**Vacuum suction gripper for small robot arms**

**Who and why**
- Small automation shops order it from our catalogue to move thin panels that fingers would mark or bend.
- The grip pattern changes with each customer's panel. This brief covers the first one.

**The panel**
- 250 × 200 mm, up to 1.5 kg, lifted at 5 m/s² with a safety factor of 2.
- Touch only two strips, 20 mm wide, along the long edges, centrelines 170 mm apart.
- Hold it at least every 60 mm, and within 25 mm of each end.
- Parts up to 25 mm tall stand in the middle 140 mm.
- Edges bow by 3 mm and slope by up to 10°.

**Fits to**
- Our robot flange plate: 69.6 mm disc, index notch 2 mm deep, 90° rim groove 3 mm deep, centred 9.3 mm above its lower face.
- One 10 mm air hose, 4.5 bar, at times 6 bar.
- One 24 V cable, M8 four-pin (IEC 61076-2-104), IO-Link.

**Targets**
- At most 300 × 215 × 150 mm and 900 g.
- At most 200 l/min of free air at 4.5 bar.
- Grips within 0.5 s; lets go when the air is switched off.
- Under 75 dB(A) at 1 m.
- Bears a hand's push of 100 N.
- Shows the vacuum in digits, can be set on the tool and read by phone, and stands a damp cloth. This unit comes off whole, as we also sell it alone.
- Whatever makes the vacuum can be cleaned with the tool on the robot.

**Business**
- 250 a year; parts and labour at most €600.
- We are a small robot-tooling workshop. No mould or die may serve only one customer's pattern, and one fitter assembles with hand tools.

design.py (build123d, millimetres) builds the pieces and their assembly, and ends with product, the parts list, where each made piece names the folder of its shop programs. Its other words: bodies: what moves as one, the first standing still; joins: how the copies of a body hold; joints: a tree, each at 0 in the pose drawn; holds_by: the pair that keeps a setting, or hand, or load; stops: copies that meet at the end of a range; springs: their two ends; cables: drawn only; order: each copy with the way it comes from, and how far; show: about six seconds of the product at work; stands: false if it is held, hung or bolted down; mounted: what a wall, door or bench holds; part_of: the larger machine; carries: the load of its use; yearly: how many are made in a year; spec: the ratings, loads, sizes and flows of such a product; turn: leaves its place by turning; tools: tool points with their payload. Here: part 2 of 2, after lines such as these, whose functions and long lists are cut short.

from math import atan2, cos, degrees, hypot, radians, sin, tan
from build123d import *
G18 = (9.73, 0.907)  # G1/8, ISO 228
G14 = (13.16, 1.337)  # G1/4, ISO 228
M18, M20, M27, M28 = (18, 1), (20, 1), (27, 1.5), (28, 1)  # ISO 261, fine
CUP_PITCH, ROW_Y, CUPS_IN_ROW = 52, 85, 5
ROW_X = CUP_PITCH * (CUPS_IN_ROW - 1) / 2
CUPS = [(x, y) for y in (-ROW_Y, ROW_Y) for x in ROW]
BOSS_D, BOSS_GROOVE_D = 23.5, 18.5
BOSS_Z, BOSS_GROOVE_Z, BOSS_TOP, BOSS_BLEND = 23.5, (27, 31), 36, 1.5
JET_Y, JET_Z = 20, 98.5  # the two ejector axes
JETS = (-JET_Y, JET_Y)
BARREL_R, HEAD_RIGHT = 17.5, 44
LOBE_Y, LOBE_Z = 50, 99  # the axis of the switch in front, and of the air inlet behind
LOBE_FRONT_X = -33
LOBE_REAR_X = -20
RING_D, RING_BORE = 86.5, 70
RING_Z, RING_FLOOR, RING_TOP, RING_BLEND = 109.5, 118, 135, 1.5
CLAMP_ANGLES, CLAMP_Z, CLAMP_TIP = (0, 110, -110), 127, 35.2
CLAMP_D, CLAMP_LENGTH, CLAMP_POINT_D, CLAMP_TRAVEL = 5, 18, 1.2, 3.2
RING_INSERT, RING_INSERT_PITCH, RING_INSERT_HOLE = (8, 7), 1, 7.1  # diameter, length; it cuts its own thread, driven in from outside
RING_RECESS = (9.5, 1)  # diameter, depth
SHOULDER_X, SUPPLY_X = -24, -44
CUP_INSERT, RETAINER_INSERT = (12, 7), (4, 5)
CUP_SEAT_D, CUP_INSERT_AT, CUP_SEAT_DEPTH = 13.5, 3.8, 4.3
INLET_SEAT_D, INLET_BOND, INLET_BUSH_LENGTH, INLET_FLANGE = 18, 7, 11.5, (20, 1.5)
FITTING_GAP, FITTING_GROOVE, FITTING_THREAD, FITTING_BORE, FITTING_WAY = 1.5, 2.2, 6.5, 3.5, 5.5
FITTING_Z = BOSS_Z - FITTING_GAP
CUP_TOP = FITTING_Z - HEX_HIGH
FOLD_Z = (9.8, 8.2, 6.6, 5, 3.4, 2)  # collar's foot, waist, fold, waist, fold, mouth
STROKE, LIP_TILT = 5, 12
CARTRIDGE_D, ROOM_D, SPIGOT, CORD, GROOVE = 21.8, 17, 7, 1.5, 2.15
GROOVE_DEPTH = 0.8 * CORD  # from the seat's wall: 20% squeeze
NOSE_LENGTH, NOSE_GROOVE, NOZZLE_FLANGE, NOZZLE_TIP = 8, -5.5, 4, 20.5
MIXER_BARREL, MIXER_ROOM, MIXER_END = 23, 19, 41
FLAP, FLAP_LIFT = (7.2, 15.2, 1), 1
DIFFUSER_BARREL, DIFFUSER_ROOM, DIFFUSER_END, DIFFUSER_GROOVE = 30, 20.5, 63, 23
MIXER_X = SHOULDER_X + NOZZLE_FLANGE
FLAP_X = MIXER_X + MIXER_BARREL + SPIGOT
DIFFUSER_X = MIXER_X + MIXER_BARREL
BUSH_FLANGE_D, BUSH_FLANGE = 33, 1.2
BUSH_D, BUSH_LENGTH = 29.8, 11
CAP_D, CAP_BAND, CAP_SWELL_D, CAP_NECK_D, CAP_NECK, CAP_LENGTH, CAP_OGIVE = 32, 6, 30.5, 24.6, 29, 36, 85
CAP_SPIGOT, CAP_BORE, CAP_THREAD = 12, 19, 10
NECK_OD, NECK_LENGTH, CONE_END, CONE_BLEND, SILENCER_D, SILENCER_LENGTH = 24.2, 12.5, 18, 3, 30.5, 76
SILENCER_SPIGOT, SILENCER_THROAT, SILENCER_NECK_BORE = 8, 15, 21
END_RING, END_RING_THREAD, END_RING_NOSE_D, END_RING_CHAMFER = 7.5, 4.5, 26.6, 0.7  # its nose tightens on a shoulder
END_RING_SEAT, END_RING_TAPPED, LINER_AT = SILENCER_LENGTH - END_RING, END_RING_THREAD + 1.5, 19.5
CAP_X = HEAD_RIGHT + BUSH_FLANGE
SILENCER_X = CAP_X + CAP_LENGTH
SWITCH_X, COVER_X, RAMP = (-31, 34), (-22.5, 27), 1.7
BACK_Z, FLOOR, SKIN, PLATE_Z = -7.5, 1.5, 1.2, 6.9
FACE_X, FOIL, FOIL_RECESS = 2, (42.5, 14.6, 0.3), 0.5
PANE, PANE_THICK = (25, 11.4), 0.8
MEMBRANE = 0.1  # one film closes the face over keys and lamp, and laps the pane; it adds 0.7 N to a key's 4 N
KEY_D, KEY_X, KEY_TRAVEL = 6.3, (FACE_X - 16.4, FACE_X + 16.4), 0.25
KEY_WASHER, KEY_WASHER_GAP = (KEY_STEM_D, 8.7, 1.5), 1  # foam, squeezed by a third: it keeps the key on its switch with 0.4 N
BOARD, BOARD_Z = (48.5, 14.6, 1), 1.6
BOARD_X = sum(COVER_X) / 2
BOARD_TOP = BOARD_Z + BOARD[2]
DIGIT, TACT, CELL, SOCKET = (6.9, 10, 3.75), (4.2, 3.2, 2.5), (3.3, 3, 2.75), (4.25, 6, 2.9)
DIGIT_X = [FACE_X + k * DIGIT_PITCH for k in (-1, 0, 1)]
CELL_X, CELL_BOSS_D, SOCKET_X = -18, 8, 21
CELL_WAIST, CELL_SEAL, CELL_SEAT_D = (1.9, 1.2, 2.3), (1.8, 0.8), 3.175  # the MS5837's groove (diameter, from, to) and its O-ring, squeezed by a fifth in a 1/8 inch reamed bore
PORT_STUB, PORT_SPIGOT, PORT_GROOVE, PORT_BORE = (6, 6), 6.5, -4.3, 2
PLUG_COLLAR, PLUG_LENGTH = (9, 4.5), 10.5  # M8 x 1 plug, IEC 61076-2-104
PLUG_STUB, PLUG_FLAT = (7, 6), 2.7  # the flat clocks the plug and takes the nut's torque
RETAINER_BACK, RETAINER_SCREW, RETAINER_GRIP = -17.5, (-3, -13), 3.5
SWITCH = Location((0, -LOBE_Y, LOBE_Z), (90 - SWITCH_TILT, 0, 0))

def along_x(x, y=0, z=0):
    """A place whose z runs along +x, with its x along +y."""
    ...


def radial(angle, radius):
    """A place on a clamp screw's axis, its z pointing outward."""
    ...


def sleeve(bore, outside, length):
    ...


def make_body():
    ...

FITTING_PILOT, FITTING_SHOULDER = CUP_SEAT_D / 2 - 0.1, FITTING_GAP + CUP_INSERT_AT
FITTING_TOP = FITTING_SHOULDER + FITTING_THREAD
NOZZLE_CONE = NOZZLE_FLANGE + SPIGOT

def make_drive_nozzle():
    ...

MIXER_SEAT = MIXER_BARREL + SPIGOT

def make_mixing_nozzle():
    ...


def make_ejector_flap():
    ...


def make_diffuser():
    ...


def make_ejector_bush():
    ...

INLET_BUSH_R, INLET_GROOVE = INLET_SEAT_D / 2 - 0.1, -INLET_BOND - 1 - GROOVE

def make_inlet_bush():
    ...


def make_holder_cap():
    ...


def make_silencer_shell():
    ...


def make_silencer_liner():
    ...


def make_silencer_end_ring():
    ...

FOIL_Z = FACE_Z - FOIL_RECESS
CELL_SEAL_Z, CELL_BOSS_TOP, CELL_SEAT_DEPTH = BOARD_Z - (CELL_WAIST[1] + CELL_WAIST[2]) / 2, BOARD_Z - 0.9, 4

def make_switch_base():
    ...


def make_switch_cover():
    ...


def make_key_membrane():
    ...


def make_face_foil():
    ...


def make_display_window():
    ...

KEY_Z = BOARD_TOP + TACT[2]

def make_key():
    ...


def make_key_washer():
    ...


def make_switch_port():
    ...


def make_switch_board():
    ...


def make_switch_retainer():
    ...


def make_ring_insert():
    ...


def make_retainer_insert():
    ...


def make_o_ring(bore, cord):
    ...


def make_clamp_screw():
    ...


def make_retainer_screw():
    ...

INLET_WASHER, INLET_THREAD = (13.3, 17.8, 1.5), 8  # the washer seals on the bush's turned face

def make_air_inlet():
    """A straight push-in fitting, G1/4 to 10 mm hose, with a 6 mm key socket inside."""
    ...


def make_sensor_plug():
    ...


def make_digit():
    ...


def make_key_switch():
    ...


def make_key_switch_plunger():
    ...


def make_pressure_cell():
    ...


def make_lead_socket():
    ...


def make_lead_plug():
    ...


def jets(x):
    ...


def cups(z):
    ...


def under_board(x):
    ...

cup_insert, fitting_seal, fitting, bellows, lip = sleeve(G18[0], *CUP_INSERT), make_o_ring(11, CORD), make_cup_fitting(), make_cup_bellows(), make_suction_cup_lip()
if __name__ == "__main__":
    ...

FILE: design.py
    nozzle, mixer, flap, diffuser = make_drive_nozzle(), make_mixing_nozzle(), make_ejector_flap(), make_diffuser()
    bush, cap, shell, liner, end_ring = make_ejector_bush(), make_holder_cap(), make_silencer_shell(), make_silencer_liner(), make_silencer_end_ring()
    nose_seal, seat_seal, ring_insert, clamp_screw = make_o_ring(11, CORD), make_o_ring(19, CORD), make_ring_insert(), make_clamp_screw()
    digit, key, key_washer, key_switch, plunger = make_digit(), make_key(), make_key_washer(), make_key_switch(), make_key_switch_plunger()
    assembly = Compound(children=[
        Location((0, 0, 0)) * make_body(),  # Body-1
        *[radial(angle, RING_D / 2 - RING_RECESS[1] - RING_INSERT[1]) * ring_insert for angle in CLAMP_ANGLES],  # Ring insert
        *[radial(angle, CLAMP_TIP + CLAMP_LENGTH) * clamp_screw for angle in CLAMP_ANGLES],  # Clamp screw
        *[place * cup_insert for place in cups(BOSS_Z + CUP_INSERT_AT)],  # Boss insert
        *[place * fitting_seal for place in cups(FITTING_Z + FITTING_GROOVE + GROOVE / 2)],  # Fitting O-ring
        *[place * fitting for place in cups(FITTING_Z)],  # Cup fitting
        *[place * bellows for place in cups(0)],  # Cup bellows
        *[place * lip for place in cups(0)],  # Suction cup lip
        *[place * nozzle for place in jets(SHOULDER_X)],  # Drive nozzle
        *[place * nose_seal for place in jets(SHOULDER_X + NOSE_GROOVE + GROOVE / 2)],  # Nozzle O-ring
        *[place * mixer for place in jets(MIXER_X)],  # Mixing nozzle
        *[place * flap for place in jets(FLAP_X)],  # Ejector flap
        *[place * diffuser for place in jets(DIFFUSER_X)],  # Diffuser
        *[place * seat_seal for place in jets(DIFFUSER_X + DIFFUSER_GROOVE + GROOVE / 2)],  # Diffuser O-ring
        *[place * bush for place in jets(HEAD_RIGHT)],  # Ejector bush
        *[place * cap for place in jets(CAP_X)],  # Holder cap
        *[place * shell for place in jets(SILENCER_X)],  # Silencer shell
        *[place * liner for place in jets(SILENCER_X + LINER_AT)],  # Silencer liner
        *[place * end_ring for place in jets(SILENCER_X + END_RING_SEAT)],  # Silencer end ring
        along_x(LOBE_REAR_X, LOBE_Y, LOBE_Z) * make_inlet_bush(),  # Inlet bush-1
        along_x(LOBE_REAR_X + INLET_GROOVE + GROOVE / 2, LOBE_Y, LOBE_Z) * make_o_ring(15, CORD),  # Inlet O-ring-1
        along_x(LOBE_REAR_X + INLET_FLANGE[1], LOBE_Y, LOBE_Z) * sleeve(*INLET_WASHER),  # Inlet sealing washer-1
        along_x(LOBE_REAR_X + INLET_FLANGE[1] + INLET_WASHER[2], LOBE_Y, LOBE_Z) * Rot(0, 0, 30) * make_air_inlet(),  # Air inlet-1
        SWITCH * make_switch_base(),  # Switch base-1
        SWITCH * make_switch_cover(),  # Switch cover-1
        SWITCH * Location((0, 0, FOIL_Z)) * make_key_membrane(),  # Key membrane-1
        SWITCH * Location((0, 0, FOIL_Z + MEMBRANE)) * make_face_foil(),  # Face foil-1
        SWITCH * Location((FACE_X, 0, FOIL_Z - PANE_THICK)) * make_display_window(),  # Display window-1
        *[SWITCH * Location((x, 0, KEY_Z)) * key for x in KEY_X],  # Key
        *[SWITCH * Location((x, 0, PLATE_Z - KEY_WASHER[2])) * key_washer for x in KEY_X],  # Key washer
        SWITCH * Location((BOARD_X, 0, BOARD_Z)) * make_switch_board(),  # Switch board-1
        *[SWITCH * Location((x, 0, BOARD_TOP)) * digit for x in DIGIT_X],  # Display digit
        *[SWITCH * Location((x, 0, BOARD_TOP)) * key_switch for x in KEY_X],  # Key switch
        *[SWITCH * Location((x, 0, BOARD_TOP)) * plunger for x in KEY_X],  # Key switch plunger
        under_board(CELL_X) * make_pressure_cell(),  # Pressure cell-1
        SWITCH * Location((CELL_X, 0, CELL_SEAL_Z)) * make_o_ring(*CELL_SEAL),  # Cell O-ring-1
        under_board(SOCKET_X) * make_lead_socket(),  # Lead socket-1
        under_board(SOCKET_X) * make_lead_plug(),  # Lead plug-1
        SWITCH * along_x(LOBE_FRONT_X) * make_switch_port(),  # Switch port-1
        SWITCH * along_x(LOBE_FRONT_X + PORT_GROOVE + GROOVE / 2) * make_o_ring(5.5, CORD),  # Port O-ring-1
        SWITCH * along_x(SWITCH_X[1]) * make_sensor_plug(),  # Sensor plug-1
        SWITCH * along_x(SWITCH_X[1] + GROOVE_DEPTH / 2) * make_o_ring(PLUG_COLLAR[0], CORD),  # Retainer O-ring-1
        SWITCH * make_switch_retainer(),  # Switch retainer-1
        SWITCH * along_x(SWITCH_X[1], *RETAINER_SCREW) * make_retainer_insert(),  # Retainer insert-1
        SWITCH * along_x(SWITCH_X[1] + RETAINER_GRIP, *RETAINER_SCREW) * make_retainer_screw(),  # Retainer screw-1
    ])


# ================================================================ Product
def thread(size, start, end, is_male):
    return {"male": is_male, "d": size[0], "pitch": size[1], "from": [0, 0, start], "to": [0, 0, end]}


def copies(name, count):
    return [f"{name}-{k + 1}" for k in range(count)]


def point(place, x=0, y=0, z=0):
    return [round(v, 3) for v in (place * Location((x, y, z))).position]


def made(name, material, finish, **more):
    return {name: {"folder": name.lower().replace(" ", "_"), "material": material, "finish": finish, **more}}


def put(names, way, travel):
    return {"put": names, "from": [round(v, 4) for v in way], "travel": travel}


def cartridge_steps(k):
    return [{"put": [f"Mixing nozzle-{k}"]}, put([f"Ejector flap-{k}"], RIGHT, 15), put([f"Diffuser-{k}"], RIGHT, 25), put([f"Drive nozzle-{k}"], LEFT, 25),
            put([f"Nozzle O-ring-{k}"], LEFT, 8), put([f"Diffuser O-ring-{k}"], RIGHT, 45)]


def silencer_steps(k):
    return [{"put": [f"Silencer shell-{k}"]}, put([f"Silencer liner-{k}"], RIGHT, 65), put([f"Silencer end ring-{k}"], RIGHT, 12)]


def cup_steps(k):
    rubber = {"group": f"rubber {k}", "steps": [{"put": [f"Suction cup lip-{k}"]}, put([f"Cup bellows-{k}"], ABOVE, 15)]}  # one part, as it leaves the mould
    return [{"put": [f"Cup fitting-{k}"]}, put([f"Fitting O-ring-{k}"], ABOVE, 12), rubber, put([f"@rubber {k}"], BELOW, 15)]


def lead(y):
    """One lead, 55 mm long: from the M8 plug along the floor, round and back to the lead plug. The loop lets the board be plugged outside the housing."""
    low, high, turn = BACK_Z + FLOOR + 0.6, BOARD_Z - 2.6, 2
    way = [(SWITCH_X[1] - PLUG_STUB[1], -1.5, LEFT), (SOCKET_X, low, LEFT), (turn, low, LEFT), (turn - (high - low) / 2, (low + high) / 2, FRONT), (turn, high, RIGHT),
           (SOCKET_X - 10, high, RIGHT), (SOCKET_X - SOCKET[0] / 2 - 1.6, BOARD_Z - SOCKET[2] / 2, RIGHT)]
    return [["frame", point(SWITCH, x, y, z), heading] for x, z, heading in way]


RIGHT, LEFT, ABOVE, BELOW = (1, 0, 0), (-1, 0, 0), (0, 0, 1), (0, 0, -1)
FRONT = tuple(Plane(SWITCH).z_dir)
BEHIND = tuple(-v for v in FRONT)
CUP_NUMBERS = range(1, len(CUPS) + 1)
OUTWARD = [(cos(radians(angle)), sin(radians(angle)), 0) for angle in CLAMP_ANGLES]
ALUMINIUM, ACETAL = "aluminium 6061-T6", "acetal (POM)"
SUPPLY_BAR, PAYLOAD_KG = 4.5, 1.5


def lips(stroke, tilt=0):
    return {f"bellows stroke and lip tilt {k}.{part}": value for k in CUP_NUMBERS for part, value in (("slide", stroke), ("turn", tilt))}


def flaps(lift):
    return {f"ejector flap {k}": lift for k in (1, 2)}


product = {
    "name": "Printed vacuum suction gripper with two ejectors",
    "yearly": 250,
    "part_of": "robot arm",
    "stands": False,
    "mounted": ["Body-1"],
    "pieces": {
        **made("Body", "PA12", "#3d3b3f plastic"),  # also blasted, dyed and impregnated against leaks
        **made("Cup fitting", ALUMINIUM, "aluminium", threads=[thread(G18, FITTING_SHOULDER + 2, FITTING_TOP, True)]),
        **made("Cup bellows", "silicone", "#08b565 rubber"),  # 60 Shore A; moulded onto the softer lip, and cured with it
        **made("Suction cup lip", "silicone", "#a5d3b8 rubber"),
        **made("Drive nozzle", ALUMINIUM, "aluminium", threads=[thread(M18, NOZZLE_FLANGE + 2, NOZZLE_CONE, True)]),
        **made("Mixing nozzle", ACETAL, "white plastic", threads=[thread(M18, 0, SPIGOT + 1, False), thread(M18, MIXER_BARREL + 2, MIXER_SEAT, True)]),
        **made("Ejector flap", "rubber NBR", "black rubber"),
        **made("Diffuser", ACETAL, "white plastic", threads=[thread(M18, 0, SPIGOT + 1, False)]),
        **made("Ejector bush", ALUMINIUM, "#151416 anodised aluminium", threads=[thread(M27, -BUSH_LENGTH, BUSH_FLANGE, False)]),
        **made("Inlet bush", ALUMINIUM, "#151416 anodised aluminium", threads=[thread(G14, -INLET_BUSH_LENGTH, INLET_FLANGE[1], False)]),
        **made("Holder cap", ALUMINIUM, "#1f2f96 anodised aluminium", threads=[thread(M27, -CAP_SPIGOT, -3.15, True), thread(M20, CAP_LENGTH - CAP_THREAD, CAP_LENGTH, False)]),
        **made("Silencer shell", ALUMINIUM, "#2f2c2e anodised aluminium", threads=[thread(M20, -SILENCER_SPIGOT, -2, True), thread(M28, SILENCER_LENGTH - END_RING_TAPPED, SILENCER_LENGTH, False)]),
        **made("Silencer liner", "foam", "dark grey foam"),
        **made("Silencer end ring", ACETAL, "black plastic", threads=[thread(M28, END_RING - END_RING_THREAD, END_RING, True)]),
        **made("Switch base", "PA12", "#7c7a86 plastic"),
        **made("Switch cover", "PA12", "#c9c8c8 plastic"),
        **made("Face foil", "PET", "#c2c1c1 plastic"),
        **made("Display window", "acrylic", "clear"),
        **made("Key membrane", "PET", "#1c3f9e plastic", flexible=True),  # translucent: the lamp shines through it
        **made("Key", ACETAL, "white plastic"),
        **made("Key washer", "foam", "dark grey foam"),
        **made("Switch port", "brass C360", "nickel"),
        **made("Switch board", "FR4", "black"),
        **made("Switch retainer", "PA12", "#3d3b3f plastic"),
        "Ring insert": {"bought": "self-tapping threaded insert M5 x 7, 8 x 1 outside", "material": "brass", "finish": "brass", "grams": 1.5,
                        "threads": [thread((CLAMP_D, 0.8), 0, RING_INSERT[1], False), thread((RING_INSERT[0], -RING_INSERT_PITCH), RING_INSERT[1], 0, True)]},
        "Clamp screw": {"bought": "cone-point socket set screw M5 x 18, DIN 914, with locking patch", "material": "steel", "finish": "#5d5955 steel", "grams": 2.1,
                        "threads": [thread((CLAMP_D, 0.8), 0, -CLAMP_LENGTH, True)]},
        "Retainer insert": {"bought": "INSERT M3x5"},
        "Retainer screw": {"bought": "ISO4762 M3x8"},  # with a locking patch
        # All O-rings go in with a film of silicone grease
        "Fitting O-ring": {"bought": "ORING 11x1.5", "material": "rubber NBR"},
        "Inlet O-ring": {"bought": "ORING 15x1.5", "material": "rubber NBR"},
        "Retainer O-ring": {"bought": "ORING 9x1.5", "material": "rubber NBR"},
        "Nozzle O-ring": {"bought": "ORING 11x1.5", "material": "rubber NBR"},
        "Diffuser O-ring": {"bought": "ORING 19x1.5", "material": "rubber NBR"},
        "Port O-ring": {"bought": "ORING 5.5x1.5", "material": "rubber NBR"},
        "Cell O-ring": {"bought": "ORING 1.8x0.8", "material": "rubber NBR"},
        "Boss insert": {"bought": "knurled heat-set insert G1/8 x 7", "material": "brass", "finish": "brass", "grams": 2.3, "threads": [thread(G18, 0, CUP_INSERT[1], False)]},
        "Inlet sealing washer": {"bought": "polyamide sealing ring G1/4, captive", "material": "PA6", "finish": "white plastic", "grams": 0.2},
        "Air inlet": {"bought": "push-in fitting G1/4 for 10 mm hose, 10 bar", "material": "brass", "finish": "nickel", "grams": 19, "threads": [thread(G14, -INLET_THREAD, 0, True)]},
        "Sensor plug": {"bought": "M8 4-pin panel plug with 55 mm leads, 30 V 2 A", "material": "brass", "finish": "#55545a steel", "grams": 4},  # its M8 x 1 thread takes the nut of the robot's cable
        "Lead plug": {"bought": "JST SHR-04V-S plug, 50 V 1 A", "material": "PA6", "finish": "white plastic", "grams": 0.05},
        "Lead socket": {"bought": "JST SM04B-SRSS-TB socket, 50 V 1 A", "material": "PA6", "finish": "white plastic", "grams": 0.1},
        "Display digit": {"bought": "seven-segment LED display KCSC02-105", "material": "PC", "finish": "#85857f plastic", "grams": 0.4},
        "Key switch": {"bought": "tactile switch PTS810 SJG, 4 N, 16 V 50 mA", "material": "PA6", "finish": "black plastic", "grams": 0.05},
        "Key switch plunger": {"bought": "tactile switch PTS810 SJG, 4 N, 16 V 50 mA", "material": "PA6", "finish": "black plastic", "grams": 0.01},
        "Pressure cell": {"bought": "piezoresistive pressure sensor MS5837-02BA, 3.3 V", "material": "stainless steel 316", "finish": "stainless steel", "grams": 0.1},
    },
    "bodies": {
        "frame": ["Body-1"],
        **{f"lip {k}": [f"Suction cup lip-{k}"] for k in CUP_NUMBERS},
        **{f"flap {k}": [f"Ejector flap-{k}"] for k in (1, 2)},
        **{f"clamp screw {k}": [f"Clamp screw-{k}"] for k in (1, 2, 3)},
        **{f"key {k}": [f"Key-{k}", f"Key switch plunger-{k}"] for k in (1, 2)},
    },
    "joins": [
        *[[insert, "Body-1", "press"] for insert in copies("Boss insert", len(CUPS)) + ["Retainer insert-1"]],
        *[[f"Cup bellows-{k}", f"Cup fitting-{k}", "snap"] for k in CUP_NUMBERS],
        *[[bush, "Body-1", "glue"] for bush in copies("Ejector bush", 2) + ["Inlet bush-1"]],
        *[[part, "Switch base-1", "glue"] for part in ("Switch cover-1", "Switch port-1", "Sensor plug-1")],
        *[[part, "Switch cover-1", "glue"] for part in ("Key membrane-1", "Display window-1")],
        *[[part, "Key membrane-1", "glue"] for part in ("Face foil-1", "Display window-1")],
        *[[part, "Switch board-1", "solder"] for part in copies("Display digit", 3) + copies("Key switch", 2) + ["Pressure cell-1", "Lead socket-1"]],
        ["Lead plug-1", "Lead socket-1", "press"],
    ],
    "joints": [
        # The folds are guide, spring and stop, and rest unloaded. They give 4 mm and the lip's cone the rest, and a lip tilts about any level axis
        *[{"name": f"bellows stroke and lip tilt {k}", "type": "turn-slide", "on": "frame", "moves": f"lip {k}", "at": [x, y, FOLD_Z[3]], "axis": [0, 0, 1], "about": [1, 0, 0],
           "range": {"slide": [0, STROKE], "turn": [-LIP_TILT, LIP_TILT]}} for k, (x, y) in enumerate(CUPS, 1)],
        *[{"name": f"ejector flap {k}", "type": "slide", "on": "frame", "moves": f"flap {k}", "at": [FLAP_X, y, JET_Z], "axis": RIGHT,
           "range": [0, FLAP_LIFT], "holds_by": "load"} for k, y in enumerate(JETS, 1)],
        # A clamp screw ends in the groove of the flange plate, and can be backed right out
        *[{"name": f"clamp screw {k}", "type": "screw", "on": "frame", "moves": f"clamp screw {k}", "at": point(radial(angle, RING_D / 2)), "axis": [-v for v in way],
           "pitch": 0.8, "range": [0, round(360 * CLAMP_TRAVEL / 0.8)]} for k, (angle, way) in enumerate(zip(CLAMP_ANGLES, OUTWARD), 1)],
        # The tactile switch's dome returns each key, against its foam washer
        *[{"name": f"switch key {k}", "type": "slide", "on": "frame", "moves": f"key {k}", "at": point(SWITCH, x, 0, PLATE_Z), "axis": BEHIND,
           "range": [0, KEY_TRAVEL]} for k, x in enumerate(KEY_X, 1)],
    ],
    "stops": [
        *[{"joint": f"ejector flap {k}", "at": end, "between": [f"Ejector flap-{k}", f"Mixing nozzle-{k}"]} for k in (1, 2) for end in (0, FLAP_LIFT)],
        *[{"joint": f"switch key {k}", "at": KEY_TRAVEL, "between": [f"Key switch plunger-{k}", f"Key switch-{k}"]} for k in (1, 2)],
    ],
    # Each bellows grips its fitting's barb above, and is overmoulded on its lip below: lip and folds leave the mould as one part
    "springs": [{"copy": f"Cup bellows-{k}", "from": ["frame", [x, y, CUP_TOP]], "to": [f"lip {k}", [x, y, FOLD_Z[-1]]]} for k, (x, y) in enumerate(CUPS, 1)],
    # One rail: 24 V DC from the robot on the M8 plug, 30 mA for the switch, 100 mA on OUT2, 10 mA on C/Q. Its four leads (1 L+, 2 OUT2, 3 L-, 4 C/Q)
    # reach the board, whose regulator gives 3.3 V, 15 mA to cell, processor, display and NFC tag. Both outputs limit their current and
    # shut off on a short, and a swapped supply is blocked. The air valve and the stop circuit are the robot's.
    "cables": [{"d": 0.6, "finish": f"{colour} plastic", "through": lead(y)} for colour, y in zip(("brown", "white", "blue", "black"), (-1.5, -0.5, 0.5, 1.5))],
    "order": [
        {"put": ["Body-1"]},
        *[put([f"Ring insert-{k}"], way, 12) for k, way in enumerate(OUTWARD, 1)],
        put(copies("Boss insert", len(CUPS)), BELOW, 15),
        put(["Retainer insert-1"], RIGHT, 80),
        {"group": "inlet bush", "steps": [{"put": ["Inlet bush-1"]}, put(["Inlet O-ring-1"], LEFT, 8)]},
        put(["@inlet bush"], RIGHT, 80),
        put(copies("Ejector bush", 2), RIGHT, 15),
        {"group": "switch board", "steps": [
            {"put": ["Switch board-1"]},
            put(copies("Display digit", 3), FRONT, 5),
            *[put([f"Key switch-{k}", f"Key switch plunger-{k}"], FRONT, 5) for k in (1, 2)],
            put(["Pressure cell-1", "Lead socket-1"], BEHIND, 5),
            put(["Cell O-ring-1"], BEHIND, 5),
            put(["Lead plug-1"], LEFT, 6)]},  # plugged in the open, beside the housing, once the M8 plug's glue has set
        {"group": "switch", "steps": [
            {"put": ["Switch base-1"]},
            put(["Switch port-1"], LEFT, 10),
            put(["Port O-ring-1"], LEFT, 8),
            put(["Sensor plug-1"], RIGHT, 22),  # its leads and their plug go through the empty seat first
            put(["Retainer O-ring-1"], RIGHT, 15),
            put(["@switch board"], FRONT, 15),
            put(copies("Key", 2), FRONT, 8),
            put(copies("Key washer", 2), FRONT, 8),
            put(["Switch cover-1"], FRONT, 20),
            put(["Display window-1"], FRONT, 5),
            put(["Key membrane-1"], FRONT, 5),
            put(["Face foil-1"], FRONT, 5)]},
        {"put": ["@switch"], "path": [[10, 0, 0], [round(30 * v, 3) for v in FRONT]]},
        put(["Switch retainer-1"], RIGHT, 25),
        put(["Retainer screw-1"], RIGHT, 20),
        {"group": "inlet", "steps": [{"put": ["Air inlet-1"]}, put(["Inlet sealing washer-1"], LEFT, 12)]},
        put(["@inlet"], RIGHT, 80),
        *[step for k in (1, 2) for step in ({"group": f"cartridge {k}", "steps": cartridge_steps(k)}, put([f"@cartridge {k}"], RIGHT, 85))],
        put(copies("Holder cap", 2), RIGHT, 40),
        *[step for k in (1, 2) for step in ({"group": f"silencer {k}", "steps": silencer_steps(k)}, put([f"@silencer {k}"], RIGHT, 15))],
        *[step for k in CUP_NUMBERS for step in ({"group": f"cup {k}", "steps": cup_steps(k)}, put([f"@cup {k}"], BELOW, 15))],
        *[put([f"Clamp screw-{k}"], way, 15) for k, way in enumerate(OUTWARD, 1)],
    ],
    "tools": [{"on": "Body-1", "at": [0, 0, 0], "payload_kg": PAYLOAD_KG}],  # the middle of the ten lips, which share the load
    "carries": [{"on": copies("Cup fitting", len(CUPS)), "newtons": 45}],  # twice the payload, lifted at 5 m/s2
    "show": [
        {"move": {f"clamp screw {k}": 1080 for k in (1, 2, 3)}, "seconds": 1.2},  # the ring is clamped to the flange plate
        {"move": {"switch key 2": KEY_TRAVEL}, "seconds": 0.3},  # the switch point is set
        {"move": {"switch key 2": 0}, "seconds": 0.3},
        {"move": {**lips(1.5, LIP_TILT), **flaps(FLAP_LIFT)}, "seconds": 0.8},  # the lips settle on the work; air on, both stages draw
        {"move": {**lips(STROKE), **flaps(0)}, "seconds": 1},  # the vacuum shuts the flaps and closes the folds
        {"light": True, "seconds": 1.2},  # the switch signals the grip
        {"move": lips(0), "seconds": 1},  # air off: release
    ],
    "spec": {
        "grams": 710,
        "size": [SILENCER_X + SILENCER_LENGTH + ROW_X + BOSS_D / 2, 2 * ROW_Y + BOSS_D, RING_TOP],
        "volts": 24,
        "watts": 0.8,
        "mates": [["Boss insert-1", "G1/8"], ["Inlet bush-1", "G1/4"]],
        "loads": [{"in": "Body-1", "bar": 6}],  # in the supply gallery alone
        "flows": [
            {"of": "air", "bar": SUPPLY_BAR, "in": [LOBE_REAR_X + 18, LOBE_Y, LOBE_Z], "out": [SILENCER_X + SILENCER_LENGTH - 2, -JET_Y, JET_Z], "bore": 1.2},
            {"of": "air", "bar": 0.6, "in": [0, -ROW_Y, 4], "out": [SILENCER_X + SILENCER_LENGTH - 2, JET_Y, JET_Z], "bore": 1.2},  # suction: 0.6 bar below the air around, through a cup's throttle
        ],
    },
}
